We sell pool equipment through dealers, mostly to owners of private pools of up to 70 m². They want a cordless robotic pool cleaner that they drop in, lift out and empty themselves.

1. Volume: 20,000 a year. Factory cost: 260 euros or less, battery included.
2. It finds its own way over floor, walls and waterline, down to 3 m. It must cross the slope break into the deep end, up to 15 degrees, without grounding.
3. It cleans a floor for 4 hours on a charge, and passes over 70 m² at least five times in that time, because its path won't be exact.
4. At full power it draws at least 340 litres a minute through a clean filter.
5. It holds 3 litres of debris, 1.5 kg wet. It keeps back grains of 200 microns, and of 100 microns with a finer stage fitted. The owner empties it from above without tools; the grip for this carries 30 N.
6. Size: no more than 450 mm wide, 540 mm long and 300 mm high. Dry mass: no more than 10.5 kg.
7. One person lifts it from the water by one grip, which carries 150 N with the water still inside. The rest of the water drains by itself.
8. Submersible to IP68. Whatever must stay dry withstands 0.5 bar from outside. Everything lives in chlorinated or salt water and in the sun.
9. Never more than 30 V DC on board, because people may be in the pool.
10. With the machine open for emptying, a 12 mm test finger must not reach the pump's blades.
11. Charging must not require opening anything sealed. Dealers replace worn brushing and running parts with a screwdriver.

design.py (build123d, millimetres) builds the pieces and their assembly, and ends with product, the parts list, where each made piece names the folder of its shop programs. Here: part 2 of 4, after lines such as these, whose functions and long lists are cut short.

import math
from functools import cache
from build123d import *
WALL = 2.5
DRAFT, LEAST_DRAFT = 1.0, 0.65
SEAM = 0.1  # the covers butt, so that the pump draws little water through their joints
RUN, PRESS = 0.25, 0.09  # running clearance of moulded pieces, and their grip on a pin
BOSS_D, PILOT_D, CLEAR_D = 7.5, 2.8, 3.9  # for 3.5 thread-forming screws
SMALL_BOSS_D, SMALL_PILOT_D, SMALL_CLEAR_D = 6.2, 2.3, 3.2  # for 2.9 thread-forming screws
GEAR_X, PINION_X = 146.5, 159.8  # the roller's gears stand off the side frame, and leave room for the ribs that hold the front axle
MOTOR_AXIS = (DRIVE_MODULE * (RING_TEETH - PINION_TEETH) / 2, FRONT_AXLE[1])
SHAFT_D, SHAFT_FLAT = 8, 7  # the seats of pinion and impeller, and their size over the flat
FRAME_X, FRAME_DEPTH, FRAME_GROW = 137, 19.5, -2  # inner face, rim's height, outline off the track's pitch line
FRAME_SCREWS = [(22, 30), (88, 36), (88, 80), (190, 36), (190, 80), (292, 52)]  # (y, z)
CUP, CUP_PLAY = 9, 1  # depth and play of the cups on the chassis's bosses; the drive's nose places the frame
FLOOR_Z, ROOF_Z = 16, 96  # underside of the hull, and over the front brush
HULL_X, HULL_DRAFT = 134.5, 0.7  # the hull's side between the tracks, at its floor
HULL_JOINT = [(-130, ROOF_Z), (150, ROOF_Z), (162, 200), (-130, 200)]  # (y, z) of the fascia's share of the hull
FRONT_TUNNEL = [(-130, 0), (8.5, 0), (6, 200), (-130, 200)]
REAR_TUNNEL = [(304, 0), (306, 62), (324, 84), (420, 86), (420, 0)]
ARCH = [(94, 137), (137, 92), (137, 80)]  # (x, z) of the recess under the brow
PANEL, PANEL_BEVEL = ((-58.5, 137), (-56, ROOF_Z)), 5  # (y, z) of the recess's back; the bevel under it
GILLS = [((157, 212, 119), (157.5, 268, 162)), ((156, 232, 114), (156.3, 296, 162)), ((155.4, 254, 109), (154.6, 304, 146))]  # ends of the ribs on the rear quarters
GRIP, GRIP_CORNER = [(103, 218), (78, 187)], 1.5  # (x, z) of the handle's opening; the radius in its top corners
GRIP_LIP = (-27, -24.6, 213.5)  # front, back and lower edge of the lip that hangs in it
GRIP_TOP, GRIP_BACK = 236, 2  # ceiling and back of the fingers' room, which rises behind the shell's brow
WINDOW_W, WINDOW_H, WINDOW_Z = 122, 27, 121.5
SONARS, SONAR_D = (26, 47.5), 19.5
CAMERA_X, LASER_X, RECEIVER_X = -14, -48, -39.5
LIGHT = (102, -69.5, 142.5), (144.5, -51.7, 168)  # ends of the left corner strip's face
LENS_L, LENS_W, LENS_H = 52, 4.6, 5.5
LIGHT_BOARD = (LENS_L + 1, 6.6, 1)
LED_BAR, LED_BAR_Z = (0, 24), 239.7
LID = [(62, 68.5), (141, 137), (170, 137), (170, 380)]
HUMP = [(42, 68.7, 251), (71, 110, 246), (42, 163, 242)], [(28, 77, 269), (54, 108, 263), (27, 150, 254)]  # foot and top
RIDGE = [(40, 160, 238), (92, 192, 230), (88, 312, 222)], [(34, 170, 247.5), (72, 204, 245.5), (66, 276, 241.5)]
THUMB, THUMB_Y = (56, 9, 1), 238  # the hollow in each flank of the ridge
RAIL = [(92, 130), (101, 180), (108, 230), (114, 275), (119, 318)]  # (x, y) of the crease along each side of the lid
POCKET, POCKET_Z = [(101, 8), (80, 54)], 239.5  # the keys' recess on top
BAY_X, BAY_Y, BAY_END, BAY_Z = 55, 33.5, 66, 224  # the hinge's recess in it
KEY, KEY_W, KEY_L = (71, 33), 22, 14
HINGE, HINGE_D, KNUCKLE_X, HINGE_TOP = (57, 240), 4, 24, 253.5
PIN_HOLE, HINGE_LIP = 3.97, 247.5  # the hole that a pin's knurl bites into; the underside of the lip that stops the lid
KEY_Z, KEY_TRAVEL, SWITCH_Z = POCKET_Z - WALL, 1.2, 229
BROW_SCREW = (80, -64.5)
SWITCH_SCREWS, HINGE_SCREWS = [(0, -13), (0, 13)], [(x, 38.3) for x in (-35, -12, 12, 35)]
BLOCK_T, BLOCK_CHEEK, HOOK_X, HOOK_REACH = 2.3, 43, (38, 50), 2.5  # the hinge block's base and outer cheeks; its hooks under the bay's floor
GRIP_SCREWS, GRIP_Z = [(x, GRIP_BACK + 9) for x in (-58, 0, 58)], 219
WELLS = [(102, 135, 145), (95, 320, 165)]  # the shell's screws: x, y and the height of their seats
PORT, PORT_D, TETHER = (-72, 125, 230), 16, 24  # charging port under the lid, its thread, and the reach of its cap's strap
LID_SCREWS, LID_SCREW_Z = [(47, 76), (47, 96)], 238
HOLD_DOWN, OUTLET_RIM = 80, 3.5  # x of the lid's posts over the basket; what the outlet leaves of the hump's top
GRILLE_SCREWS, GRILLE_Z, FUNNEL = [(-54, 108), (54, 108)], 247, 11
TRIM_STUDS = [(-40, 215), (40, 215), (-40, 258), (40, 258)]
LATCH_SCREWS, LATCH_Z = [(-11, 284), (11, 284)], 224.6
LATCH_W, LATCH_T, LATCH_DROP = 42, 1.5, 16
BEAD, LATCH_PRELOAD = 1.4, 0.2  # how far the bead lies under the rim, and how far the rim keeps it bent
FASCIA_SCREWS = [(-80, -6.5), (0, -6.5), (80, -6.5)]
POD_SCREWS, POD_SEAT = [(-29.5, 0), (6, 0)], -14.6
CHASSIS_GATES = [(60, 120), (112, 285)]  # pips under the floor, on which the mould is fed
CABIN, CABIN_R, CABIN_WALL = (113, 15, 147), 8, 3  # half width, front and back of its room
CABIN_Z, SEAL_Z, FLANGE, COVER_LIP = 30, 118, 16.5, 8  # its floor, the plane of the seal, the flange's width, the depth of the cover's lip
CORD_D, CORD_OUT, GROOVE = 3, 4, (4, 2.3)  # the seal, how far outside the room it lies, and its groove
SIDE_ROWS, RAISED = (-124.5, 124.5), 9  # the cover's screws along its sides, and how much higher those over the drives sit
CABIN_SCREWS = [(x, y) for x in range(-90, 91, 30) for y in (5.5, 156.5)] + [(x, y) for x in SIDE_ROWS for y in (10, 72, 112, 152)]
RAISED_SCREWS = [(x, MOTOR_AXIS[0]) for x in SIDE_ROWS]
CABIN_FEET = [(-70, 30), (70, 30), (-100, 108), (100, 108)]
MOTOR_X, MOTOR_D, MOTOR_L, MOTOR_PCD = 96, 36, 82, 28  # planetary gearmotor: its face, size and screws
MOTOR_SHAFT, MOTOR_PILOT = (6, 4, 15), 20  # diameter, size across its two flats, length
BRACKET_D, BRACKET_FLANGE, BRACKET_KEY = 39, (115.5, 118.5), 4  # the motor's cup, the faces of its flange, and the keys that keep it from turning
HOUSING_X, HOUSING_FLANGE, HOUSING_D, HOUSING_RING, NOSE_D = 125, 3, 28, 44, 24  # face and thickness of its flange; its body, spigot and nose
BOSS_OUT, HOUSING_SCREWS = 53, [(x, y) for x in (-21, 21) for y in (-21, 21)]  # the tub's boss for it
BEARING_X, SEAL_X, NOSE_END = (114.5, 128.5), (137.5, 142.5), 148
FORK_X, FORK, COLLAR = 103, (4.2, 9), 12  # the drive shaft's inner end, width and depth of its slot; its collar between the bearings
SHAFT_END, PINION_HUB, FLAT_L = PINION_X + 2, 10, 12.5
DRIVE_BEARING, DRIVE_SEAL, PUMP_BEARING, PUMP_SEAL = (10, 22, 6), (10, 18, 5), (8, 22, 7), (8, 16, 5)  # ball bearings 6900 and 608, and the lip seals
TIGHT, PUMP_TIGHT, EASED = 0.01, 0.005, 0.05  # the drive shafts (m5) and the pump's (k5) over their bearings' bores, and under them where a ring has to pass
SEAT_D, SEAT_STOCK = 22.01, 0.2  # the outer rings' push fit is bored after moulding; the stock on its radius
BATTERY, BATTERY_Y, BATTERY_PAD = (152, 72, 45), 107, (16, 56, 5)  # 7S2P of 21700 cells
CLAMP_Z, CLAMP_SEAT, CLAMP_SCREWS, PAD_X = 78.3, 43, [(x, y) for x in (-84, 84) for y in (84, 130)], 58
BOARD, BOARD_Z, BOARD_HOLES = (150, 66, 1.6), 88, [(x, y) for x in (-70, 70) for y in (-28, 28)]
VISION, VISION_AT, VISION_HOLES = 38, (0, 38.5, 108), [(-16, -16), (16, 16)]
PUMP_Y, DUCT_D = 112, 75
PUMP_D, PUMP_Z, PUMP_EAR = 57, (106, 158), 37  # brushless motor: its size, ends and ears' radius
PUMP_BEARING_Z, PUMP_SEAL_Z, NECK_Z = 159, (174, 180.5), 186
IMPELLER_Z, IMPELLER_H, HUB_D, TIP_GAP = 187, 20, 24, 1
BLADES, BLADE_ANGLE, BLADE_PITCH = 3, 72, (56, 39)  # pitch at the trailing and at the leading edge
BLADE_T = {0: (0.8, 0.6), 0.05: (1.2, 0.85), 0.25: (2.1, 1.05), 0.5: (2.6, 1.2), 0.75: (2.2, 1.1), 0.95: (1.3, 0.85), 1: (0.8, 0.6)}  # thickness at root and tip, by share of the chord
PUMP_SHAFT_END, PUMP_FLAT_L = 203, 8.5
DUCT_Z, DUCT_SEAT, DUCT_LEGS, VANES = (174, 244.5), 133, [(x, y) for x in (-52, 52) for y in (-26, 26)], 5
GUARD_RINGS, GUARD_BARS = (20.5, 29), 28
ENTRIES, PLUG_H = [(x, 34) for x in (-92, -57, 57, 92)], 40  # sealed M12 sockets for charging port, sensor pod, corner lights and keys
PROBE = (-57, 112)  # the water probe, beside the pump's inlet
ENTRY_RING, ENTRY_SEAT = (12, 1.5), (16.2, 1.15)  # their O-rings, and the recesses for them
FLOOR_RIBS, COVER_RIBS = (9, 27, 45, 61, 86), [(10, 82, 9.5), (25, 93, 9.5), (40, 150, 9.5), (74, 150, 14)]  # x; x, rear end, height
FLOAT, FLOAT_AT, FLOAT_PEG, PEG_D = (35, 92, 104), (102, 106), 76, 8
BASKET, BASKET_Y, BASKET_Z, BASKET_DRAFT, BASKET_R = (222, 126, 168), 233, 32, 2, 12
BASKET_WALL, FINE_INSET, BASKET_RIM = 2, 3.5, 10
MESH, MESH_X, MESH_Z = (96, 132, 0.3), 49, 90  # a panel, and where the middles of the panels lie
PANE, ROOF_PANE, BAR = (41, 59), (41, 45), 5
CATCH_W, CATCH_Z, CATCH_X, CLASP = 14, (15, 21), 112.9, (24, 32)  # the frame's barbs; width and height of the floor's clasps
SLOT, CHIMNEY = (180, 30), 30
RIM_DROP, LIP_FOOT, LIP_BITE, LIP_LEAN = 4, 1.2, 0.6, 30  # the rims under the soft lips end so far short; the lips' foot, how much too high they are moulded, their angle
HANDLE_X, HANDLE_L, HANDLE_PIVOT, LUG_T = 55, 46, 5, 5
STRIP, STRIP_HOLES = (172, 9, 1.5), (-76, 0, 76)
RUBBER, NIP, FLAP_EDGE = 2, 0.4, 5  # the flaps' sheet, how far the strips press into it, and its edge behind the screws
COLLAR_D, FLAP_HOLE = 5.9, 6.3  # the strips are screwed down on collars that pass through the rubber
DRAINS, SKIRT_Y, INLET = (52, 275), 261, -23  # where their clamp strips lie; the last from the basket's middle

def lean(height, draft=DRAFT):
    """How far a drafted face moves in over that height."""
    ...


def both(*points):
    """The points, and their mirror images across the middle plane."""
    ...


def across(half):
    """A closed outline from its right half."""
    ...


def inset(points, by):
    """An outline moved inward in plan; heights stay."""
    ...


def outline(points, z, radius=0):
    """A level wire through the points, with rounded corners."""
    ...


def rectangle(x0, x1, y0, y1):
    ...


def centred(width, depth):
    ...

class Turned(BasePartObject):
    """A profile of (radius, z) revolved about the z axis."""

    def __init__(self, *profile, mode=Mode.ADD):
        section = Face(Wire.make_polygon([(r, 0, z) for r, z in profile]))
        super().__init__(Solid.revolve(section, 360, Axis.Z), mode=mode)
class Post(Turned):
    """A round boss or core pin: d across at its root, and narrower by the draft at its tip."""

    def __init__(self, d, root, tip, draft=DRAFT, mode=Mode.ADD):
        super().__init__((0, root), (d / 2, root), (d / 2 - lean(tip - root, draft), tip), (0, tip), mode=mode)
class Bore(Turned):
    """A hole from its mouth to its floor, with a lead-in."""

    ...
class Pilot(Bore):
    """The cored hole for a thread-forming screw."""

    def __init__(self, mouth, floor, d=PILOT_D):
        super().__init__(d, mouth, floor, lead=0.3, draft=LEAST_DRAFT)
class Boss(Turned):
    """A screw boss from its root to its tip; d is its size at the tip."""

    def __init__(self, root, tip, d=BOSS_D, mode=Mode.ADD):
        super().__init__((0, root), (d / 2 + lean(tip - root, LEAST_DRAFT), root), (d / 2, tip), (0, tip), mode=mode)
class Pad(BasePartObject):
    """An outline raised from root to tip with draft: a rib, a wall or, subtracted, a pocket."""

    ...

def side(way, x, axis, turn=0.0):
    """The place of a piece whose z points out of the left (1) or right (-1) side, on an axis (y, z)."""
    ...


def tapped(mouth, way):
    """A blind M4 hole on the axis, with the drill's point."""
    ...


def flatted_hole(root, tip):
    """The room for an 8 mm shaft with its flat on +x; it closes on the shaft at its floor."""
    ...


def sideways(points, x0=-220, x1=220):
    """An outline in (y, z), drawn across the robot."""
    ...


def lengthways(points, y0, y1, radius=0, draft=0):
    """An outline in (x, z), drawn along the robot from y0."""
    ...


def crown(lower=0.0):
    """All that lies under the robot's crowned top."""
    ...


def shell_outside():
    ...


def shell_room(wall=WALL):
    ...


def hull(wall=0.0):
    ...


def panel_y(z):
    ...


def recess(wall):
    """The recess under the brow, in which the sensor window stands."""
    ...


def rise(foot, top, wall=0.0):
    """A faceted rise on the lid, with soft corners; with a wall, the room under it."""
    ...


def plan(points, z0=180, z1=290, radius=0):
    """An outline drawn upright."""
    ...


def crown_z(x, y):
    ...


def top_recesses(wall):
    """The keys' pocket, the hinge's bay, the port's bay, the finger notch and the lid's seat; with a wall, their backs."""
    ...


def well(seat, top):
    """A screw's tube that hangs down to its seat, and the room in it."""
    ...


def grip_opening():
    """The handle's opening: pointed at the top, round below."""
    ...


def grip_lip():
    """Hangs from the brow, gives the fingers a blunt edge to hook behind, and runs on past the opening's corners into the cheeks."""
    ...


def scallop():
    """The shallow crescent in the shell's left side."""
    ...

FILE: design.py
@cache
def shell_blank():
    roof = POCKET_Z - WALL
    with BuildPart() as shell:
        add(shell_outside())
        with Locations(*both(BROW_SCREW)):  # stock for the two bosses that reach below the belt
            Post(SMALL_BOSS_D + 3, 152, ARCH[0][1])
        add([*top_recesses(0), scallop(), scallop().mirror(Plane.YZ)], mode=Mode.SUBTRACT)
        with BuildPart(mode=Mode.SUBTRACT):
            add(shell_room())
            add([*top_recesses(WALL), grip_lip()], mode=Mode.SUBTRACT)
            with Locations(*both(BROW_SCREW)):  # bosses stand in the room
                Post(SMALL_BOSS_D + 0.6, 175, ARCH[0][1] + WALL, draft=LEAST_DRAFT, mode=Mode.SUBTRACT)
            with Locations(*GRIP_SCREWS):
                Post(BOSS_D + 0.5, 250, GRIP_Z, draft=LEAST_DRAFT, mode=Mode.SUBTRACT)
            with Locations(*both(KEY)), Locations(*SWITCH_SCREWS):
                Post(SMALL_BOSS_D + 0.3, roof + 1, SWITCH_Z, mode=Mode.SUBTRACT)
            with Locations(*HINGE_SCREWS):
                Boss(BAY_Z - 1, BAY_Z - 9.5, SMALL_BOSS_D, mode=Mode.SUBTRACT)
            with Locations(LED_BAR):
                Pad(centred(LENS_L + 3.8, LENS_W + 3.8), roof + 1, LED_BAR_Z - LENS_H, radius=1, mode=Mode.SUBTRACT)
            add([Pos(x, y) * well(seat, 245)[0] for x, y, seat in both(*WELLS)], mode=Mode.SUBTRACT)
        add([Pos(x, y) * well(seat, 245)[1] for x, y, seat in both(*WELLS)], mode=Mode.SUBTRACT)
        half, depth = BASKET[0] / 2 + 5.5, BASKET[1] / 2 + 4.5  # the way in for basket, duct and hinge
        opening = [(BAY_X - 0.5, BAY_END), (BAY_X + 6.5, 90), (BAY_X + 5.5, 113), (44, BASKET_Y - depth), (half, BASKET_Y - depth), (half, BASKET_Y + depth)]
        Pad(across(opening), 262, 205, radius=4, draft=0, mode=Mode.SUBTRACT)
        with Locations(*both(BROW_SCREW)):
            Pilot(ARCH[0][1] + WALL, 157, SMALL_PILOT_D)
        with Locations(*GRIP_SCREWS):
            Pilot(GRIP_Z, roof)
        with Locations(*both(KEY)), Locations(*SWITCH_SCREWS):
            Pilot(SWITCH_Z, roof + 1, SMALL_PILOT_D)
        with Locations(*both(KEY)):
            Pad(centred(KEY_W + 0.5, KEY_L + 0.5), roof, POCKET_Z, radius=5.25, draft=0, mode=Mode.SUBTRACT)
        with Locations(LED_BAR):
            Pad(centred(LENS_L + 0.2, LENS_W + 0.2), LED_BAR_Z - LENS_H, POCKET_Z, draft=LEAST_DRAFT, mode=Mode.SUBTRACT)
        with Locations(*HINGE_SCREWS):
            Pilot(BAY_Z, BAY_Z - 8, SMALL_PILOT_D)
        with Locations(PORT[:2]):  # the lead's moulded plug passes this hole and the port's nut
            Bore(PORT_D + 0.3, PORT[2], PORT[2] - WALL)
            with Locations((0, -TETHER)):
                Bore(3.5, PORT[2], PORT[2] - WALL)
    return shell.part


def make_shell():
    with BuildPart() as shell:
        add(shell_blank())
        add(grip_opening(), mode=Mode.SUBTRACT)
    return shell.part


def scoop(wall):
    """The handle's trough; with a wall, its back. The robot hangs nose up, and its weight lies squarely on the fingers behind the brow."""
    (x0, z0), (x1, z1) = GRIP
    rows = [(-64, 0, 0), (-48, 0.3, 0.4), (-34, 0.6, 1.4), (-21, 1, 4), (-10, 1.6, 9), (-2.5, 2.6, 16), (GRIP_BACK, 4, 24)]  # y; how far ceiling and floor have come in
    sections = []
    for y, ceiling, floor in rows:
        half = [(x0 + 4 - floor, GRIP_TOP - ceiling), (x0 + 5 - floor, z0 + 1.3), (x1 + 2 - floor / 4, z1 - 1.5 + floor)]
        face = Face(Wire.make_polygon([(x, y + wall * floor / rows[-1][2], z) for x, z in inset(across(half), -wall)]))
        face = face.fillet_2d(13 + wall, face.vertices().group_by(Axis.Z)[0])
        sections.append(face.fillet_2d(3 + wall, face.vertices().filter_by(lambda v: v.Z > z0 - 1)).outer_wire())
    return Solid.make_loft(sections)


@cache
def handle_recess_blank():
    with BuildPart() as recess:
        add(scoop(WALL))
        for x, y in GRIP_SCREWS:
            add(lengthways(rectangle(x - 9, x + 9, GRIP_Z - 3.15, GRIP_Z + 0.15), y - 13, y + 6, draft=LEAST_DRAFT))
        add(scoop(0), mode=Mode.SUBTRACT)
        add(shell_room(WALL + SEAM), mode=Mode.INTERSECT)
        _, back, low = GRIP_LIP
        add(sideways([(-70, low - 1.5), (back + 0.3, low - 0.3), (back + 0.3, GRIP_TOP), (-70, GRIP_TOP)]), mode=Mode.SUBTRACT)  # room for the lip's ends
    return recess.part


def make_handle_recess():
    with BuildPart() as recess:
        add(handle_recess_blank())
        with Locations(*GRIP_SCREWS):
            Bore(CLEAR_D, GRIP_Z + 1, GRIP_Z - 4)
    return recess.part


def ridge_plane():
    """The flat top of the lid's ridge."""
    (_, y0, z0), (_, y1, z1) = RIDGE[1][0], RIDGE[1][-1]
    return Plane((0, y0, z0), x_dir=(1, 0, 0), z_dir=(0, z0 - z1, y1 - y0))


def outlet(by, root, tip, radius):
    """The hump's top in plan, moved in by that much and raised with draft."""
    with BuildPart() as prism:
        Pad(inset(across([point[:2] for point in HUMP[1]]), by), root, tip, radius, LEAST_DRAFT)
    return prism.part


def thumb_hollows(wall):
    """In the flanks of the lid's ridge; with a wall, their backs."""
    ((_, y0, z0), (x, _, _), (x1, y1, z1)), (length, width, depth) = RIDGE[0], THUMB
    front, back = (Vector(point) for point in RIDGE[1][1:])
    low, along = Vector((x + x1) / 2, THUMB_Y, z0 + (z1 - z0) * (THUMB_Y - y0) / (y1 - y0)), (back - front).normalized()
    with BuildPart() as hollow:
        with Locations(Plane(front + along * (THUMB_Y - front.Y), x_dir=along, z_dir=(low - front).cross(along))), Locations((0, -width / 2 - 2)):
            Pad(centred(length + 4 + 2.8 * wall, width + 4 + 2.8 * wall), 2, -depth - wall, radius=5.5 + 1.4 * wall, draft=45)
    return [hollow.part, hollow.part.mirror(Plane.YZ)]


def rail():
    """The low crease along the lid's left side."""
    heights = [0.1, *[1.1] * (len(RAIL) - 2), 0.1]
    return Solid.make_loft([Wire.make_polygon([(x + step, y, crown_z(x + step, y) + rise) for step, rise in ((-4, -0.5), (0, high), (10, -0.5), (0, -1.5))])
                            for (x, y), high in zip(RAIL, heights)])


def make_lid():
    with BuildPart() as lid:
        add(shell_outside())
        add(plan(across(LID)), mode=Mode.INTERSECT)
        add([rise(*HUMP), rise(*RIDGE), rail(), rail().mirror(Plane.YZ)])
        add(thumb_hollows(0), mode=Mode.SUBTRACT)
        with BuildPart(mode=Mode.SUBTRACT):
            add([crown(WALL), rise(*HUMP, WALL), rise(*RIDGE, WALL)])
            add(thumb_hollows(WALL), mode=Mode.SUBTRACT)
            Pad(rectangle(2 - BAY_X, BAY_X - 2, LID[0][1] + 0.1, LID[0][1] + 2.6), 260, HINGE_TOP - 2, mode=Mode.SUBTRACT)  # a lip behind the hinge
            with Locations(*both(*LID_SCREWS)):
                Post(SMALL_BOSS_D + 0.6, 266, LID_SCREW_Z, draft=LEAST_DRAFT, mode=Mode.SUBTRACT)
            with Locations(*both((HOLD_DOWN, BASKET_Y))), PolarLocations(0, 2, angular_range=180):  # posts that keep the basket on its seat
                Pad(centred(14, 2.3), 243, BASKET_Z + BASKET[2] + 0.4, draft=LEAST_DRAFT, mode=Mode.SUBTRACT)
            with Locations(*GRILLE_SCREWS):
                Post(SMALL_BOSS_D + 0.4, 264, GRILLE_Z, mode=Mode.SUBTRACT)
            with Locations(*LATCH_SCREWS):
                Post(SMALL_BOSS_D + 0.4, 246, LATCH_Z, mode=Mode.SUBTRACT)
        add(outlet(OUTLET_RIM, 248, 272, 5), mode=Mode.SUBTRACT)  # the pump's outlet
        for places, mouth, floor in ((both(*LID_SCREWS), LID_SCREW_Z, 250), (GRILLE_SCREWS, GRILLE_Z, 256), (LATCH_SCREWS, LATCH_Z, 235)):
            with Locations(*places):
                Pilot(mouth, floor, SMALL_PILOT_D)
        with Locations(*TRIM_STUDS):
            Bore(5, 260, 230)
    return lid.part


def make_lid_trim():
    """The orange plate on the lid's ridge; it is bonded on, and four studs place it."""
    points = inset(across([(x, y - RIDGE[1][0][1]) for x, y, _ in RIDGE[1]]), 3)
    with BuildPart() as trim:
        Pad(points, 0, 1.5, radius=6, draft=3)
        with Locations(*((x, (y - RIDGE[1][0][1]) / ridge_plane().y_dir.Y) for x, y in TRIM_STUDS)):
            Post(4.6, 0, -WALL, draft=2)
            Bore(2, -WALL, 0, draft=2)
    return trim.part


def make_outlet_grille():
    """Its plate lies over the duct's rim and its wall rises to the hump's top, so that little of the jet returns into the hull."""
    foot, wall = GRILLE_Z - 2, OUTLET_RIM + 0.35
    (_, y0, z0), (_, y1, z1) = HUMP[1][0], HUMP[1][-1]
    with BuildPart() as grille:
        add(outlet(wall, foot, z0, 4.7))
        add(sideways([(y0, z0 - 0.5), (y1, z1 - 0.5), (y1, z0 + 5), (y0, z0 + 5)]), mode=Mode.SUBTRACT)
        with Locations((0, PUMP_Y)):
            Post(DUCT_D + 7, foot, GRILLE_Z)
            Post(DUCT_D + 4.6, GRILLE_Z, GRILLE_Z + FUNNEL, draft=45)
        for x, y in GRILLE_SCREWS:
            Pad(rectangle(x * 0.72, x * 1.08, y - 4.3, y + 4.3), foot, GRILLE_Z, radius=1.5)
        with BuildPart(mode=Mode.SUBTRACT):
            with Locations((0, PUMP_Y)):
                Post(DUCT_D + 3, foot, foot + FUNNEL, draft=45)  # leads the jet from the round duct into the shorter outlet
                Post(HUB_D - 2, GRILLE_Z, foot, mode=Mode.SUBTRACT)  # hub and bars lie in the wake of the duct's hub and vanes
                with PolarLocations(0, VANES, 90):
                    Pad(rectangle(HUB_D / 2 - 3, DUCT_D / 2 + 3, -1.1, 1.1), foot + FUNNEL, foot, mode=Mode.SUBTRACT)
            add(outlet(wall + 1.9, z0, GRILLE_Z, 3.2))
        with Locations(*GRILLE_SCREWS):
            Bore(SMALL_CLEAR_D, GRILLE_Z, foot)
    return grille.part


def pin_ways(d, mouth):
    """The holes for the two hinge pins, each with a lead-in at its outer mouth."""
    with BuildPart() as way_in:
        Turned((0, 15), (d / 2, 15), (d / 2, mouth - 0.5), (d / 2 + 0.5, mouth), (d / 2 + 0.5, 100), (0, 100))
    return [side(way, 0, HINGE) * way_in.part for way in (1, -1)]


@cache
def hinge_bracket_blank():
    y, z = HINGE
    back, top, (foot_x, foot_end) = LID[0][1] - SEAM, HINGE_TOP, LID_SCREWS[1]
    gusset = [(back - 1, LID_SCREW_Z), (foot_end + 3, LID_SCREW_Z), (LID_SCREWS[0][1] + 4, LID_SCREW_Z + 9.5), (back - 1, top - WALL - 0.2)]
    with BuildPart() as bracket:
        Pad(across([(51, 45), (53, 61), (63, 63.5), (63, back)]), top - WALL, top, radius=1.2, draft=12)
        Pad(rectangle(-50.5, 50.5, 45.2, 47.4), top - WALL, HINGE_LIP, radius=1, draft=4)
        web = [outline(rectangle(shift - 53.5, 53.5 - shift, back - 2.6 + shift, back + shift), height) for shift, height in ((0, top - WALL), (0.25, LID_SCREW_Z - 2.2))]
        add(Solid.make_loft(web, ruled=True))  # web, feet and gussets under the lid
        for way in (1, -1):
            with Locations((way * KNUCKLE_X, y)):
                Pad(centred(4.8, 11), top - WALL, z - 5, radius=1.5)
            Pad(rectangle(way * (KNUCKLE_X - 1.1), way * (KNUCKLE_X + 1.1), 46.5, back - 1), top - WALL, z + 5.5)
            Pad(rectangle(way * (foot_x - 7), way * (foot_x + 6.2), back - 1, foot_end + 4.2), LID_SCREW_Z, LID_SCREW_Z - 2.2, draft=0)
            for x in (foot_x - 5.6, foot_x + 4.9):
                ends = [[(way * x + edge * (1.1 - lean(height - LID_SCREW_Z)), depth, height) for depth, height in gusset] for edge in (1, -1)]
                add(Solid.make_loft([Wire.make_polygon(end) for end in ends], ruled=True))
        with Locations(*both(*LID_SCREWS)):
            Bore(SMALL_CLEAR_D, LID_SCREW_Z, LID_SCREW_Z - 2.2)
    return bracket.part


def make_hinge_bracket():
    """The pale fitting on top: it carries the lid on the two hinge pins."""
    with BuildPart() as bracket:
        add(hinge_bracket_blank())
        add(pin_ways(PIN_HOLE, KNUCKLE_X + 2.3), mode=Mode.SUBTRACT)
    return bracket.part


@cache
def hinge_block_blank():
    y, z = HINGE
    slot = 2.7  # half the room for a knuckle
    with BuildPart() as block:
        Pad(rectangle(2 - BAY_X, BAY_X - 2, BAY_Y + 1, y + 8.3), BAY_Z, BAY_Z + BLOCK_T, radius=1)
        Pad(rectangle(3 - BAY_X, BAY_X - 3, y + 4.2, y + 7.9), BAY_Z + 2, BAY_Z + 9)  # the back wall braces the cheeks, and narrows the gap through which the pump would draw
        Pad(rectangle(3.2 - KNUCKLE_X, KNUCKLE_X - 3.2, y + 4.6, y + 7.7), BAY_Z + 8, z + 2)
        Pad(rectangle(4 - KNUCKLE_X, KNUCKLE_X - 4, y + 3.9, y + 6.2), BAY_Z + 2, z + 5.5)  # screens close the view into the bay
        for way in (1, -1):
            Pad(rectangle(way * (KNUCKLE_X + 3.2), way * (BAY_X - 3.3), y + 4.6, y + 7.7), BAY_Z + 8, z + 2)
            Pad(rectangle(way * (KNUCKLE_X + 3), way * (BAY_X - 2.5), y - 5.4, y - 3.2), BAY_Z + 2, z + 6.5)
            for x0, x1 in ((KNUCKLE_X - slot - 3.5, KNUCKLE_X - slot), (KNUCKLE_X + slot, KNUCKLE_X + slot + 3.5), (BLOCK_CHEEK - 3.5, BLOCK_CHEEK)):
                Pad(rectangle(way * x0, way * x1, y - 5.2, y + 5.5), BAY_Z + 2, z + 5)
            for end in (BAY_Z + 6, BAY_Z - WALL - 2.8):  # stock for a hook
                Pad(rectangle(way * HOOK_X[0], way * HOOK_X[1], BAY_END - HOOK_REACH, BAY_END + 2.6), BAY_Z, end)
        with Locations(*HINGE_SCREWS):
            Bore(SMALL_CLEAR_D, BAY_Z + BLOCK_T, BAY_Z)
    return block.part


def hook_gaps():
    """The rooms in the block's two hooks for the edge of the bay's floor."""
    with BuildPart() as gap:
        with Locations(side(1, 0, (0, 0))):
            Pad(rectangle(BAY_END - HOOK_REACH - 1, BAY_END + 0.35, BAY_Z - WALL - 0.3, BAY_Z + 0.3), BAY_X + 1, HOOK_X[0] - 1, draft=LEAST_DRAFT)
    return [gap.part, gap.part.mirror(Plane.YZ)]


def make_hinge_block():
    """Pinned to the top fitting on the bench. It hooks under the rear edge of the bay's floor, and is screwed down ahead of the fitting."""
    with BuildPart() as block:
        add(hinge_block_blank())
        add([*pin_ways(HINGE_D + RUN, BLOCK_CHEEK - 0.2), *hook_gaps()], mode=Mode.SUBTRACT)
    return block.part


def make_lid_latch():
    """A U-spring whose bead snaps under the shell's rim behind the basket. Its ramp stands 35 degrees to the pull, and lets go at 17 to 26 N."""
    edge, t, leg, low = BASKET_Y + BASKET[1] / 2 + 4.5, LATCH_T, LATCH_SCREWS[0][1] + 4.6, LATCH_Z - LATCH_DROP
    rim = crown_z(0, edge) - 2 * WALL - SEAM
    top = rim + (rim - LATCH_Z) * (0.5 + LATCH_PRELOAD) / BEAD
    spring = [(leg - 9, LATCH_Z), (leg + t, LATCH_Z), (leg + t + 0.3, low + 1), (leg + t + 1.3, low), (edge - t - 3.8, low), (edge - t - 2.8, low + 1),
              (edge - t - 0.35, LATCH_Z), (edge - t - 0.2, top), (edge - 0.5, top), (edge - 0.35, LATCH_Z), (edge - 3, low), (edge - 4.7, low - t),
              (leg + 2, low - t), (leg + 0.35, low), (leg + 0.05, LATCH_Z - t), (leg - 8.95, LATCH_Z - t)]
    bead = [(edge - 1, top), (edge - 0.5, top), (edge + BEAD + LATCH_PRELOAD, LATCH_Z), (edge - 1.9, LATCH_Z - 7)]
    with BuildPart() as latch:
        for section, half in ((spring, LATCH_W / 2), (bead, 6)):
            flanks = across([(half - lean(6), LATCH_Z + 6), (half, LATCH_Z), (half - lean(20), LATCH_Z - 20)])
            add(sideways(section) & lengthways(flanks, leg - 10, edge + 3))
        with Locations(*LATCH_SCREWS):
            Bore(SMALL_CLEAR_D, LATCH_Z, LATCH_Z - t)
    return latch.part


def make_key():
    """Orange key; z = 0 is the top of its flange, under the shell."""
    with BuildPart() as key:
        Pad(centred(KEY_W, KEY_L), 0, 6, radius=5)
        fillet(edges().group_by(Axis.Z)[-1], 0.8)
        Pad(centred(KEY_W + 3, KEY_L + 3), 0, -1.2, radius=6.5)
        Pad(centred(KEY_W - 3.4, KEY_L - 3.4), -1.2, 4.2, radius=3.3, mode=Mode.SUBTRACT)
        Post(6.4, 4.2, -1.2)
        Bore(4 - PRESS, -1.2, 3, lead=0.3)
    return key.part


def make_light_lens():
    """Light strip with a box behind for its board; z = 0 is the strip's face."""
    with BuildPart() as lens:
        Pad(centred(LENS_L, LENS_W), -LENS_H, 0, draft=LEAST_DRAFT)
        Pad(centred(LENS_L + 4, 9.6), -LENS_H - 7, -LENS_H, radius=1.5)
        Pad(centred(LENS_L + 1.4, 7), -LENS_H - 7, -LENS_H - 3.5, radius=0.5, mode=Mode.SUBTRACT)
        Pad(centred(LENS_L - 2, 4.4), -LENS_H - 3.5, -LENS_H - 1.3, mode=Mode.SUBTRACT)
        Pad(centred(LENS_L - 3, 2), -LENS_H - 1.3, -1.5, mode=Mode.SUBTRACT)
    return lens.part


def make_light_board():
    """Eleven LEDs."""
    with BuildPart() as board:
        Pad(centred(*LIGHT_BOARD[:2]), 0, LIGHT_BOARD[2], radius=0.6, draft=0)
    return board.part


def light_plane(way):
    a, b = (Vector(way * x, y, z) for x, y, z in LIGHT)
    along, facing = (b - a).normalized(), Vector(0, -1, 0)
    return Plane((a + b) / 2, x_dir=along, z_dir=facing - along * facing.dot(along))


def pod_plane():
    (y0, z0), (y1, z1) = PANEL
    return Plane((0, panel_y(WINDOW_Z), WINDOW_Z), x_dir=(1, 0, 0), z_dir=(0, z1 - z0, y0 - y1))


def oval(by, root, tip):
    """The sensor window's outline, moved in by that much."""
    with BuildPart() as prism:
        with BuildSketch(Plane.XY.offset(root)):
            SlotOverall(WINDOW_W - 2 * by, WINDOW_H - 2 * by)
        with BuildSketch(Plane.XY.offset(tip)):
            SlotOverall(WINDOW_W - 2 * by - 2 * lean(tip - root), WINDOW_H - 2 * by - 2 * lean(tip - root))
        loft(ruled=True)
    return prism.part


def make_sensor_window():
    """z = 0 lies on the fascia's panel."""
    with BuildPart() as window:
        add(oval(0, 0, WALL))
        fillet(edges().group_by(Axis.Z)[-1], 1)
        add(oval(1.5, 0, -8))
        add(oval(3, -8, 0), mode=Mode.SUBTRACT)
        with Locations(*POD_SCREWS):
            Boss(0, POD_SEAT, SMALL_BOSS_D)
            Pilot(POD_SEAT, 0, SMALL_PILOT_D)
        with Locations(*((x, 0) for x in SONARS)):
            Bore(SONAR_D + 0.2, WALL, 0, lead=0.5)
        for x, frame, d in ((CAMERA_X, (15, 12), 9.2), (RECEIVER_X, (10, 7), 5.2)):
            with Locations((x, 0)):
                Pad(centred(*frame), WALL, WALL - 0.8, draft=10, mode=Mode.SUBTRACT)
                Bore(d, WALL, 0)
        with Locations((LASER_X, 0)):
            Bore(5.2, WALL, 0, lead=0.4)
    return window.part


def make_pod_housing():
    """Closes the window from behind and clamps the panel."""
    with BuildPart() as pod:
        add(oval(-0.9, -WALL, -26))
        add(oval(1.35, -WALL, -24), mode=Mode.SUBTRACT)
        with Locations(*POD_SCREWS):
            Post(10.6, -24, POD_SEAT)
            Post(7, -26, POD_SEAT - 2, mode=Mode.SUBTRACT)
            Bore(SMALL_CLEAR_D, POD_SEAT - 2, POD_SEAT)
        with Locations((CAMERA_X, 0)):  # the cable's plug passes here before the grommet goes in
            Bore(16, -24, -26)
    return pod.part


# ================================================================ fascia and chassis
def fascia_openings():
    """The window's hole and the two light slots, cut from straight ahead."""
    with BuildPart() as openings:
        with BuildSketch(Plane.XZ.offset(48)):
            with Locations((0, WINDOW_Z - 0.1)):
                SlotOverall(WINDOW_W - 2.6, WINDOW_H - 2.4)
        extrude(amount=100)
        for way in (1, -1):
            slot = rectangle(-LENS_L / 2 - 1.5, LENS_L / 2 + 0.1, -LENS_W / 2 - 0.1, LENS_W / 2 + 0.1)
            extrude(Face(light_plane(way).location * outline(slot, 0)).moved(Pos(0, 12, 0)), 100, dir=(0, -1, 0))
    return openings.part


@cache
def fascia_blank():
    with BuildPart() as fascia:
        add(hull())
        add(sideways(HULL_JOINT), mode=Mode.INTERSECT)
        with BuildPart(mode=Mode.SUBTRACT):
            add(hull(WALL))
            add([recess(WALL), sideways(rectangle(-130, -1.5, 0, ROOF_Z + WALL))], mode=Mode.SUBTRACT)
        with Locations(*FASCIA_SCREWS):
            Bore(CLEAR_D, ROOF_Z + WALL, ROOF_Z)
        with Locations(*both(BROW_SCREW)):
            Bore(SMALL_CLEAR_D, ARCH[0][1] + WALL + 0.5, ARCH[0][1])
        for x in (-100, -66, 66, 100):  # ribs that brace the panel
            add(Solid.make_loft([Wire.make_polygon([(x + a, y, z) for a, y in ((-w, -55.5), (w, -55.5), (w, back), (-w, back))])
                                 for w, back, z in ((0.9, -14, ROOF_Z + 2), (0.6, -53.5, 120))], ruled=True))
        add(recess(0), mode=Mode.SUBTRACT)
    return fascia.part


def make_fascia():
    with BuildPart() as fascia:
        add(fascia_blank())
        add(fascia_openings(), mode=Mode.SUBTRACT)
    return fascia.part


def gill(a, b):
    """A low rib with tapering ends on the left rear quarter."""
    a, b = Vector(a), Vector(b)
    wide = (b - a).cross(Vector(1, 0, 0)).normalized()
    section = lambda t, high: Wire.make_polygon([a + (b - a) * t + Vector(x, 0, 0) + wide * w for x, w in ((high, 0), (high - 3.4, 9), (high - 3.4, -9))])
    return Solid.make_loft([section(-0.08, -1), section(0.15, 1.8), section(0.8, 1.8), section(1.08, -1)], ruled=True)


def strip_holes(*ys):
    return [(x, y) for y in ys for x in STRIP_HOLES]

def chassis_tub(gills=()):
    inner, (slot_w, slot_l) = FLOOR_Z + WALL, SLOT
    with BuildPart() as tub:
        add([hull(), *gills])
        add([sideways(FRONT_TUNNEL), sideways([(y + SEAM, z) for y, z in HULL_JOINT])], mode=Mode.SUBTRACT)
        add(hull(WALL) - sideways(inset(FRONT_TUNNEL, -WALL)), mode=Mode.SUBTRACT)
        Pad(rectangle(-HULL_X + 1, HULL_X - 1, -11.5, 8.5), ROOF_Z, ROOF_Z - WALL)  # shelf for the fascia
        with Locations(*FASCIA_SCREWS):
            Boss(ROOF_Z - 1, ROOF_Z - 13)
            Pilot(ROOF_Z, ROOF_Z - 11.5)
        with Locations((0, MOTOR_AXIS[0])):  # the way in for the drive shafts
            Pad(centred(300, HOUSING_D + 4), ROOF_Z + 1, MOTOR_AXIS[1] - HOUSING_D / 2 - 1.5, mode=Mode.SUBTRACT)
        with Locations(*CABIN_FEET):
            Post(BOSS_D + 4.6, inner - 1, inner + 3)
            Bore(BOSS_D + 0.5, inner + 3, inner, lead=0.5)
            Bore(CLEAR_D, inner, FLOOR_Z)
        with Locations(*strip_holes(*DRAINS, SKIRT_Y)):
            Boss(inner - 1, FLOOR_Z + 10, SMALL_BOSS_D)
            Post(COLLAR_D, FLOOR_Z, FLOOR_Z - RUBBER + NIP)
            Pilot(FLOOR_Z - RUBBER + NIP, FLOOR_Z + 8, SMALL_PILOT_D)
        with Locations(*both(*CHASSIS_GATES)):
            Post(5, FLOOR_Z, FLOOR_Z - RUBBER + NIP, draft=10)
        with Locations(*((x, y + 16) for y in DRAINS for x in (-56, 0, 56))):  # the rear drains empty the hull while it hangs by its handle
            Pad(centred(50, 14), inner, FLOOR_Z, radius=3, mode=Mode.SUBTRACT)
        with Locations((0, BASKET_Y)):  # the suction slot, and the ribs that seat and guide the basket
            Pad(centred(slot_w + 7, slot_l + 7), inner - 1, BASKET_Z - RIM_DROP, radius=6)  # this rim carries the slot's seal
            Pad(centred(slot_w + 2.6, slot_l + 2.6), FLOOR_Z, BASKET_Z - RIM_DROP, radius=4, mode=Mode.SUBTRACT)
            side, end = BASKET[0] / 2 + 2.7, BASKET[1] / 2 + 2.7
            for way in (1, -1):
                for y in (-42, 42):
                    Pad(rectangle(way * (side - 14), way * (HULL_X - 1), y - 0.95, y + 0.95), inner - 1, BASKET_Z)
                    Pad(rectangle(way * side, way * (HULL_X - 1), y - 1.1, y + 1.1), inner - 1, 52, draft=LEAST_DRAFT)
                for y0, y1 in ((-end - 10, -end), (end, end + 4.2)):
                    Pad(rectangle(way * 60 - 1.1, way * 60 + 1.1, y0, y1), inner - 1, 50, draft=LEAST_DRAFT)
        for way in (1, -1):  # a rib across the floor, with a way for the water in its middle
            Pad(rectangle(way * 30, way * (HULL_X - 1), 156, 157.8), inner - 1, inner + 7)
        x, y, seat = WELLS[1]
        with BuildPart():  # towers for the shell's rear screws
            with Locations(*both((x, y))):
                Post(17, 60, seat - 12)
                Boss(seat - 13, seat)
            add(sideways(REAR_TUNNEL), mode=Mode.SUBTRACT)
        with Locations(*both((x, y))):
            Post(12.6, 62, seat - 12 - WALL, mode=Mode.SUBTRACT)
            Pilot(seat, seat - 12.5)
    return tub.part


def side_features():
    """What stands out from the chassis's sides: the ribs, and the bosses for the side frames with their pilot holes."""
    gills = [gill(a, b) for a, b in GILLS]
    with BuildPart() as boss:
        Boss(HULL_X - 1 - FRAME_X, CUP)
    with BuildPart() as pilot:
        Post(PILOT_D, CUP, -2.5, draft=LEAST_DRAFT)
    places = [side(way, FRAME_X, place) for way in (1, -1) for place in FRAME_SCREWS]
    return [*gills, *(rib.mirror(Plane.YZ) for rib in gills)], [place * boss.part for place in places], [place * pilot.part for place in places]


def make_chassis():
    gills, bosses, pilots = side_features()
    with BuildPart() as chassis:
        add([chassis_tub(gills), *bosses])
        add(pilots, mode=Mode.SUBTRACT)
    return chassis.part


# ================================================================ the sealed cabin and the pump
def cabin_plan(grow):
    half, front, back = CABIN
    return rectangle(-half - grow, half + grow, front - grow, back + grow)


def cabin_room():
    with BuildPart() as room:
        Pad(cabin_plan(0), SEAL_Z, CABIN_Z, CABIN_R, LEAST_DRAFT)
    return room.part


@cache
def cabin_tub_blank():
    floor, (width, depth), (length, breadth, _) = CABIN_Z - CABIN_WALL, GROOVE, BATTERY
    with BuildPart() as tub:
        Pad(cabin_plan(CABIN_WALL), SEAL_Z, floor, CABIN_R + CABIN_WALL, LEAST_DRAFT)
        Pad(cabin_plan(FLANGE), SEAL_Z, SEAL_Z - 4, CABIN_R + 4)
        add(Solid.make_loft([outline(cabin_plan(FLANGE - lean(4)), SEAL_Z - 4, CABIN_R + 4 - lean(4)), outline(cabin_plan(1), SEAL_Z - 4.6, CABIN_R)], ruled=True))
        add(cabin_room(), mode=Mode.SUBTRACT)
        outer, inner = (outline(cabin_plan(g), SEAL_Z, CABIN_R + g) for g in (CORD_OUT + width / 2, CORD_OUT - width / 2))
        extrude(Face(outer, [inner]), depth, dir=(0, 0, -1), mode=Mode.SUBTRACT)
        with Locations(*CABIN_SCREWS):
            Boss(SEAL_Z - 3, SEAL_Z - 12)
            Pilot(SEAL_Z, SEAL_Z - 11)
        with Locations(*RAISED_SCREWS):  # over a drive the boss stands on top of the flange, out of the slide's way
            Boss(SEAL_Z - 1, SEAL_Z + RAISED)
            Pilot(SEAL_Z + RAISED, SEAL_Z + RAISED - 11)
        with Locations(*both(*((x, 0) for x in FLOOR_RIBS))):  # ribs against the water's pressure
            Pad(rectangle(-1.15, 1.15, CABIN[1] - 1.5, CABIN[2] + 1.5), floor, FLOOR_Z + WALL + 1, draft=LEAST_DRAFT)
        with Locations(*CABIN_FEET):
            Boss(floor + 1, FLOOR_Z + WALL)
            Boss(CABIN_Z - 1, CABIN_Z + 2.5)
            Pilot(FLOOR_Z + WALL, CABIN_Z)
        with Locations(*CLAMP_SCREWS):
            Boss(CABIN_Z - 1, CLAMP_SEAT)
            Pilot(CLAMP_SEAT, CABIN_Z + 1)
        with Locations((0, BATTERY_Y)):  # ribs round the battery
            with Locations(*both((length / 2 + 1.3, 0))):
                Pad(centred(2, 30), CABIN_Z - 1, CABIN_Z + 16)
            with Locations(*both((45, -breadth / 2 - 1.3))):
                Pad(centred(30, 2), CABIN_Z - 1, CABIN_Z + 16)
            with Locations(*both((45, breadth / 2 + 2.3))):
                Pad(centred(2, 4), CABIN_Z - 1, CABIN_Z + 16)
    return tub.part


def make_cabin_tub():
    """Each drive goes in from outside and hangs on its boss alone, clear of the floor that the water bends. An O-ring 44 x 2 seals it."""
    root, step, ring = CABIN[0] - 4 - HOUSING_X, BRACKET_FLANGE[0] - HOUSING_X, HOUSING_RING / 2
    places = [side(way, HOUSING_X, MOTOR_AXIS) for way in (1, -1)]
    with BuildPart() as tub:
        add(cabin_tub_blank())
        with BuildPart():
            with Locations(*places):
                Boss(root, 0, BOSS_OUT)
                with Locations(*HOUSING_SCREWS):
                    Boss(root, 0)
            add(cabin_room(), mode=Mode.SUBTRACT)
        with Locations(*places):
            Turned((0, 0), (ring + 2.6, 0), (ring + 2.6, -1.55), (ring + 0.5, -1.55), (ring + 0.15, -2), (ring + 0.05, step), (BRACKET_D / 2 + 0.3, step),
                   (BRACKET_D / 2 + 0.2, root), (0, root), mode=Mode.SUBTRACT)
            with PolarLocations(0, 2, 90):
                Pad(rectangle(BRACKET_D / 2 + 0.6, ring + 1, -BRACKET_KEY / 2, BRACKET_KEY / 2), step, step + 2.7, draft=3)
            with Locations(*HOUSING_SCREWS):
                Pilot(0, -10.6)
    return tub.part


def make_cabin_cover(stock=0.0):
    """The pump motor stands in its turret, whose neck holds a bearing and two lip seals with grease between them."""
    top, ceiling, (low, high) = SEAL_Z + CABIN_WALL, PUMP_Z[1], PUMP_SEAL_Z
    turret, bearing, seal = PUMP_D / 2 + 0.6, SEAT_D / 2 - stock, PUMP_SEAL[1] / 2
    shoulder = PUMP_BEARING_Z + PUMP_BEARING[2]
    x, y, seat = WELLS[0]
    with BuildPart() as cover:
        Pad(cabin_plan(FLANGE), SEAL_Z, top, CABIN_R + 4)
        Pad(cabin_plan(-0.4), SEAL_Z, SEAL_Z - COVER_LIP, CABIN_R - 0.4, draft=2)  # the lip that centres it, and keeps it flat between the screws
        Pad(cabin_plan(-2.6), SEAL_Z - COVER_LIP, SEAL_Z, CABIN_R - 2.6, mode=Mode.SUBTRACT)
        for way in (1, -1):  # ribs against the water's pressure
            for rib_x, end, height in COVER_RIBS:
                Pad(rectangle(way * (rib_x - 1.15), way * (rib_x + 1.15), 10, end), top, top + height, draft=LEAST_DRAFT)
        with Locations((0, PUMP_Y)):
            Turned((0, top), (turret + 3.5, top), (turret + 3, ceiling + 2), (turret + 2, ceiling + 3), (14.2, ceiling + 3), (14, shoulder + 2),
                   (11.3, shoulder + 4), (11, NECK_Z), (0, NECK_Z))
            Turned((0, SEAL_Z), (turret + 0.5, SEAL_Z), (turret, ceiling), (SEAT_D / 2 + 0.5, ceiling), (bearing, PUMP_BEARING_Z + 2 * stock), (bearing, shoulder),
                   (seal + 1.4, shoulder), (seal + 0.5, low - 0.5), (seal, low), (seal, low + PUMP_SEAL[2]), (5, low + PUMP_SEAL[2]), (5, high), (seal, high),
                   (seal, high + PUMP_SEAL[2]), (seal + 0.5, NECK_Z), (0, NECK_Z), mode=Mode.SUBTRACT)
            with Locations(*both((PUMP_EAR, 0))):
                Boss(SEAL_Z, PUMP_Z[0] + 3)
                Pilot(PUMP_Z[0] + 3, SEAL_Z + 1.6)
            with Locations(*DUCT_LEGS):
                Boss(top, DUCT_SEAT)
                Pilot(DUCT_SEAT, top)
        with Locations(*both((x, y))):
            Post(12.8, top, seat - 12)
            Post(7.8, SEAL_Z, seat - 12 - WALL, mode=Mode.SUBTRACT)
            Boss(seat - 12, seat)
            Pilot(seat, seat - 11.5)
        with Locations(VISION_AT[:2]), Locations(*VISION_HOLES):
            Boss(SEAL_Z, VISION_AT[2], SMALL_BOSS_D)
            Pilot(VISION_AT[2], SEAL_Z - 1, SMALL_PILOT_D)
        with Locations(*both((FLOAT_AT[0], FLOAT_PEG))):
            Post(PEG_D + 0.6, top, top + 24, draft=LEAST_DRAFT)
            Post(PEG_D - 3.4, top + 24, top, draft=LEAST_DRAFT, mode=Mode.SUBTRACT)
        with Locations(*ENTRIES, PROBE):
            Bore(12.2, top, SEAL_Z)
            Bore(ENTRY_SEAT[0], top, top - ENTRY_SEAT[1])
        with Locations(*CABIN_SCREWS):
            Bore(CLEAR_D, top, SEAL_Z)
        with Locations(*RAISED_SCREWS):  # caps over the tub's raised bosses, which end short of them so that the flanges close
            Post(BOSS_D + 6, SEAL_Z, top + RAISED)
            Post(BOSS_D + 1.5, SEAL_Z, SEAL_Z + RAISED + 0.2, mode=Mode.SUBTRACT)
            Bore(CLEAR_D, top + RAISED, SEAL_Z + RAISED)
    return cover.part


def make_bearing_housing(stock=0.0):
    """Holds a drive shaft's two bearings, and two lip seals with grease between them. Its spigot centres the motor's cup, and its nose the side frame.
    z = 0 lies on the cabin's boss."""
    body, seat, seal, nose, ring = HOUSING_D / 2, SEAT_D / 2, DRIVE_SEAL[1] / 2, NOSE_D / 2, HOUSING_RING / 2
    mouth, shoulder, neck, floor, end, cup = (x - HOUSING_X for x in (
        BEARING_X[0] + 0.5, BEARING_X[1] + DRIVE_BEARING[2], FRAME_X - 0.5, SEAL_X[0], NOSE_END, BRACKET_FLANGE[1] + 0.05))
    with BuildPart() as housing:
        with BuildSketch():
            Circle(BOSS_OUT / 2)
            for screw in HOUSING_SCREWS[:2]:
                SlotCenterPoint((0, 0), screw, 9)
        extrude(amount=HOUSING_FLANGE)
        Turned((BRACKET_D / 2 + 0.02, 0), (BRACKET_D / 2 + 0.08, cup + 0.5), (BRACKET_D / 2 + 0.6, cup), (ring - 0.6, cup), (ring - 0.08, cup + 0.5), (ring, 0))
        Turned((0, mouth), (body - 0.2, mouth), (body, 0), (body - 0.2, neck), (nose, neck), (nose - 0.11, end - 1), (nose - 0.8, end), (0, end))
        Turned((0, mouth), (seat + 0.5, mouth), (seat - stock / 4, mouth + 0.5), (seat - 1.25 * stock, shoulder), (seat - 1.2, shoulder), (seat - 1.2, shoulder + 0.5),
               (6, shoulder + 0.5), (6, floor), (seal - 0.07, floor), (seal + 0.03, end - 0.5), (seal + 0.5, end), (0, end), mode=Mode.SUBTRACT)
        with Locations(*HOUSING_SCREWS):
            Bore(CLEAR_D, HOUSING_FLANGE, 0)
    return housing.part


def shaft_profile():
    """The drive shaft's (radius, z) from its fork: two bearing seats beside a collar, the seals' track, a cone that leads their lips on, and the pinion's seat."""
    seat, eased, collar, r = (DRIVE_BEARING[0] + TIGHT) / 2, (DRIVE_BEARING[0] - EASED) / 2, COLLAR / 2, SHAFT_D / 2
    (first, second), width = BEARING_X, DRIVE_BEARING[2]
    return [(radius, x - FORK_X) for radius, x in (
        (eased - 0.5, FORK_X), (eased, FORK_X + 0.5), (eased, first), (seat, first), (seat, first + width), (collar, first + width), (collar, second), (seat, second),
        (seat, second + width), (eased, second + width), (eased, NOSE_END - 0.8), (r, PINION_X - PINION_HUB), (r, SHAFT_END - 0.5), (r - 0.5, SHAFT_END))]


def make_drive_shaft():
    """The gearmotor's flats float in its fork, and bear nothing but torque; z = 0 is the fork's end."""
    end, r, (slot, depth) = SHAFT_END - FORK_X, SHAFT_D / 2, FORK
    with BuildPart() as shaft:
        Turned((0, 0), *shaft_profile(), (0, end))
        Pad(centred(COLLAR, slot), 0, depth, draft=0, mode=Mode.SUBTRACT)
        Pad(centred(COLLAR + 1, slot + 1), 0, 0.5, draft=45, mode=Mode.SUBTRACT)
        add(tapped(end, -1), mode=Mode.SUBTRACT)
        Pad(rectangle(SHAFT_FLAT - r, r + 1, -r, r), end, end - FLAT_L, draft=0, mode=Mode.SUBTRACT)
    return shaft.part


def make_motor_bracket():
    """A cup on the gearmotor's pilot, held between the tub and the bearing housing; its ribs keep the bearings in. z = 0 is the gearmotor's face."""
    r, room, rim = BRACKET_D / 2, MOTOR_PCD / 2 + 3, HOUSING_RING / 2 - 0.1
    low, high, mouth, stop = (x - MOTOR_X for x in (*BRACKET_FLANGE, HOUSING_X - 1, BEARING_X[0] - 0.15))
    with BuildPart() as bracket:
        Turned((0, 0), (r - 0.8, 0), (r - 0.25, 0.6), (r, low), (rim, low), (rim, high), (r, high), (r - 0.06, mouth), (room + 0.3, mouth), (room, WALL), (0, WALL))
        with PolarLocations(0, 4):
            Pad(rectangle(MOTOR_PILOT / 2 + 0.1, room + 1, -1.1, 1.1), WALL, stop, draft=LEAST_DRAFT)
        with PolarLocations(0, 2, 90):
            Pad(rectangle(r + 0.3, rim + 1, -BRACKET_KEY / 2 - 0.1, BRACKET_KEY / 2 + 0.1), low, high, draft=0, mode=Mode.SUBTRACT)
        Bore(MOTOR_PILOT + 0.1, 0, WALL, lead=0.3)
        with PolarLocations(MOTOR_PCD / 2, 4, 45):
            Bore(3.4, WALL, 0)
    return bracket.part


def make_battery_clamp():
    """Presses the battery down through two pads, and carries the main board."""
    top = CLAMP_Z + WALL
    with BuildPart() as clamp:
        with Locations((0, BATTERY_Y)):
            Pad(centred(186, BOARD[1] + 2), CLAMP_Z, top, radius=8)
            with GridLocations(0, 9, 1, 4):
                Pad(centred(180, 2), top, BOARD_Z - 2)
            with Locations(*BOARD_HOLES):
                Boss(top, BOARD_Z, SMALL_BOSS_D)
                Pilot(BOARD_Z, CLAMP_Z + 1.4, SMALL_PILOT_D)
        tube, room = well(CLAMP_SEAT, CLAMP_Z)
        with Locations(*CLAMP_SCREWS):
            add(tube)
            add(room, mode=Mode.SUBTRACT)
    return clamp.part


def make_battery_pad():
    with BuildPart() as pad:
        Pad(centred(*BATTERY_PAD[:2]), 0, BATTERY_PAD[2], radius=3, draft=0)
    return pad.part


def make_main_board():
    with BuildPart() as board:
        Pad(centred(*BOARD[:2]), 0, BOARD[2], radius=3, draft=0)
        with Locations(*BOARD_HOLES):
            Bore(SMALL_CLEAR_D, BOARD[2], 0)
    return board.part


def make_impeller():
    """Axial propeller that lifts some 380 litres a minute at full speed; it turns anticlockwise, seen from above. Its cambered blades thin toward both edges."""
    hub, tip, end, (trailing, leading) = HUB_D / 2, DUCT_D / 2 - TIP_GAP, PUMP_SHAFT_END - IMPELLER_Z, BLADE_PITCH
    with BuildPart() as impeller:
        Turned((0, 0), (hub, 0), (hub - 0.3, IMPELLER_H - 1.5), (hub - 1.8, IMPELLER_H), (0, IMPELLER_H))
        drop = lambda share: share * BLADE_ANGLE / 360 * (trailing + (leading - trailing) * share / 2)
        stations = [(BLADE_ANGLE * share, IMPELLER_H - 3 - drop(share), thick) for share, thick in BLADE_T.items()]
        section = lambda z, thick, thin: [(hub - 1.5, 0), (hub + 0.15, 0), (hub + 0.45, z - thick / 2), (tip, z - thin / 2), (tip, z + thin / 2), (hub - 1.5, z + thick / 2)]
        blade = Solid.make_loft([Rot(0, 0, angle) * Wire.make_polygon([(r, 0, h) for r, h in section(z, *thick)]) for angle, z, thick in stations])
        with PolarLocations(0, BLADES):
            add(blade)
        Turned((0, 0), (hub - 2.4, 0), (hub - 2.7, end), (6.8, end), (6.6, end - 8), (0, end - 8), mode=Mode.SUBTRACT)
        add(flatted_hole(end - 8, end), mode=Mode.SUBTRACT)
        Post(9, IMPELLER_H, end + WALL, mode=Mode.SUBTRACT)
        Bore(4.5, IMPELLER_H, end)
    return impeller.part


def make_duct():
    """A bell, a tube round the impeller, and vanes that take the swirl out of the jet."""
    (foot, top), r = DUCT_Z, DUCT_D / 2
    bore = lambda z: r + lean(z - IMPELLER_Z - IMPELLER_H, LEAST_DRAFT) * (1 if z < IMPELLER_Z + IMPELLER_H else -1)
    with BuildPart() as duct:
        with BuildSketch(Plane.XY.offset(foot)):
            Circle(r + 12)
            for x, y in DUCT_LEGS[:2]:
                SlotCenterPoint((0, 0), (x, y), 18)
        extrude(amount=WALL)
        Turned((0, foot), (r + 10, foot), (r + 10, foot + WALL), (r + 5.5, foot + 5), (bore(foot + 12) + WALL, foot + 12), (bore(top) + WALL, top), (0, top))
        Turned((0, foot), (r + 8, foot), (r + 3.2, foot + 3.5), (bore(foot + 11.5), foot + 11.5), (bore(top), top), (0, top), mode=Mode.SUBTRACT)
        vane = IMPELLER_Z + IMPELLER_H + 9
        Post(HUB_D, top, vane)
        with PolarLocations(0, VANES, 90):
            Pad(rectangle(HUB_D / 2 - 1.5, r + 0.6, -1.1, 1.1), top, vane, draft=LEAST_DRAFT)
        for ring_r in GUARD_RINGS:  # rings and bars keep fingers from the impeller while the lid is open
            Turned((ring_r - 0.7, top - 6), (ring_r + 0.7, top - 6), (ring_r + 0.8, top), (ring_r - 0.8, top))
        with PolarLocations(0, GUARD_BARS, 180 / GUARD_BARS):
            Pad(rectangle(r + 8.2, r + 11.6, -1.2, 1.2), foot, DUCT_SEAT - 2, draft=LEAST_DRAFT)
        Post(HUB_D - 5, vane, top - WALL, mode=Mode.SUBTRACT)
        tube, room = well(DUCT_SEAT, foot)
        with Locations(*DUCT_LEGS):
            add(tube)
            add(room, mode=Mode.SUBTRACT)
    return duct.part


def make_float():
    """Closed-cell foam, high beside the pump: the robot sinks upright and weighs little in the water. One of the shell's screw tubes passes through it."""
    with BuildPart() as block:
        Pad(centred(*FLOAT[:2]), 0, FLOAT[2], radius=6)
        with Locations((0, FLOAT_PEG - FLOAT_AT[1])):
            Post(PEG_D + 0.2, 0, 26, mode=Mode.SUBTRACT)
        with Locations((0, WELLS[0][1] - FLOAT_AT[1])):
            Post(17, FLOAT[2], 0, draft=LEAST_DRAFT, mode=Mode.SUBTRACT)
    return block.part


# ================================================================ basket and flaps; z = 0 is the basket's underside
def basket_body(by, low, high):
    """The basket's tapering shape, moved in by that much."""
    by += lean(low - BASKET_WALL, BASKET_DRAFT)
    with BuildPart() as body:
        Pad(centred(BASKET[0] - 2 * by, BASKET[1] - 2 * by), low, high, BASKET_R - by, BASKET_DRAFT)
    return body.part


def mesh_places(by):
    """Where six mesh panels lie in the inner face of a wall that is so far in; z of each points outward."""
    end, front = (size / 2 - by - BASKET_WALL - lean(MESH_Z - BASKET_WALL, BASKET_DRAFT) for size in BASKET[:2])
    spots = [(turn, x, front) for turn in (0, 180) for x in (-MESH_X, MESH_X)] + [(turn, 0, end) for turn in (90, 270)]
    return [Rot(0, 0, turn) * Pos(x, -reach, MESH_Z) * Rot(90 - BASKET_DRAFT, 0, 0) for turn, x, reach in spots]


def roof_place():
    """Where a seventh panel lies in the basket's roof; the air leaves through it when the robot is sunk."""
    return Pos(0, 0, BASKET[2] - BASKET_WALL) * Rot(0, 0, 90)


def windows(places, pane=PANE):
    """The panes of a basket's walls, and the room of the mesh that is moulded in behind them."""
    with BuildPart() as window:
        Pad(centred(*MESH[:2]), -1, MESH[2], radius=2, draft=0)
        with GridLocations(pane[0] + BAR, pane[1] + BAR, 2, 2):
            Pad(centred(*pane), BASKET_WALL + 1, 0, radius=4, draft=5)
    return [place * window.part for place in places]


def make_mesh_panel():
    with BuildPart() as panel:
        Pad(centred(*MESH[:2]), 0, MESH[2], radius=2, draft=0)
    return panel.part


def at_both_ends(section, width):
    """An outline in (x, z), drawn that wide at each end of the basket."""
    prism = lengthways(section, -width / 2, width / 2)
    return [prism, prism.rotate(Axis.Z, 180)]


@cache
def basket_frame_blank():
    top = BASKET[2]
    with BuildPart() as frame:
        add(basket_body(0, BASKET_WALL, top))
        add(basket_body(BASKET_WALL, BASKET_WALL, top - BASKET_WALL), mode=Mode.SUBTRACT)
        with Locations(*both((HANDLE_X + 2.5 + LUG_T / 2, 0))):
            Pad(centred(LUG_T, 12), top, top + 2 * HANDLE_PIVOT, radius=1)
    return frame.part


def handle_pins(d):
    return Solid.make_cylinder(d / 2, 4 * HANDLE_X, Plane((-2 * HANDLE_X, 0, BASKET[2] + HANDLE_PIVOT), z_dir=(1, 0, 0)))


def make_basket_frame():
    (low, high), wall = CATCH_Z, BASKET[0] / 2 - 1.2
    with BuildPart() as frame:
        add(basket_frame_blank())
        add([*windows(mesh_places(0)), *windows([roof_place()], ROOF_PANE), handle_pins(PIN_HOLE)], mode=Mode.SUBTRACT)
        add(at_both_ends([(wall, low), (CATCH_X, high - 1), (CATCH_X, high), (wall, high)], CATCH_W))
    return frame.part


@cache
def fine_insert_blank():
    foot, top = BASKET_RIM, BASKET[2] - BASKET_WALL - RIM_DROP
    with BuildPart() as insert:
        add([basket_body(FINE_INSET, foot, top), basket_body(BASKET_WALL + RUN, foot, foot + 2)])
        add(basket_body(FINE_INSET + BASKET_WALL, foot, top), mode=Mode.SUBTRACT)
    return insert.part


def make_fine_insert():
    """Nests in the basket, between its floor's rim and its top."""
    with BuildPart() as insert:
        add(fine_insert_blank())
        add(windows(mesh_places(FINE_INSET)), mode=Mode.SUBTRACT)
    return insert.part


def lip_ring(points, radius, width, face):
    """A soft ring under the face that it seals. Its thin lip leans inward, so that the water's pressure holds it on."""
    foot, root, tip = face - RIM_DROP, face - RIM_DROP + LIP_FOOT, face + LIP_BITE
    with BuildPart() as ring_:
        Pad(points, foot, root, radius, draft=0)
        Pad(points, root, tip, radius, draft=LIP_LEAN)
        Pad(inset(points, 1), root, tip, radius - 1, draft=LIP_LEAN, mode=Mode.SUBTRACT)
        Pad(inset(points, width), foot, root, radius - width, draft=0, mode=Mode.SUBTRACT)
    return ring_.part


def make_insert_lip():
    """Moulded onto the fine insert's upper edge; it presses the insert down onto the floor's rim."""
    by = FINE_INSET + lean(BASKET[2] - 2 * BASKET_WALL - RIM_DROP, BASKET_DRAFT)
    return lip_ring(centred(BASKET[0] - 2 * by, BASKET[1] - 2 * by), BASKET_R - by, BASKET_WALL, BASKET[2] - BASKET_WALL)


def make_slot_seal():
    """Its two legs grip the rim of the suction slot; its lip follows the basket when that rises."""
    points, radius = centred(SLOT[0] + 9.5, SLOT[1] + 9.5), 7.3
    with BuildPart() as seal:
        add(lip_ring(points, radius, 4.55, 0))
        for by, thick in ((0, 1.5), (3.5, 1.05)):
            with BuildPart():
                Pad(inset(points, by), -RIM_DROP - 5, -RIM_DROP, radius - by, draft=0)
                Pad(inset(points, by + thick), -RIM_DROP - 5, -RIM_DROP, radius - by - thick, draft=0, mode=Mode.SUBTRACT)
    return seal.part
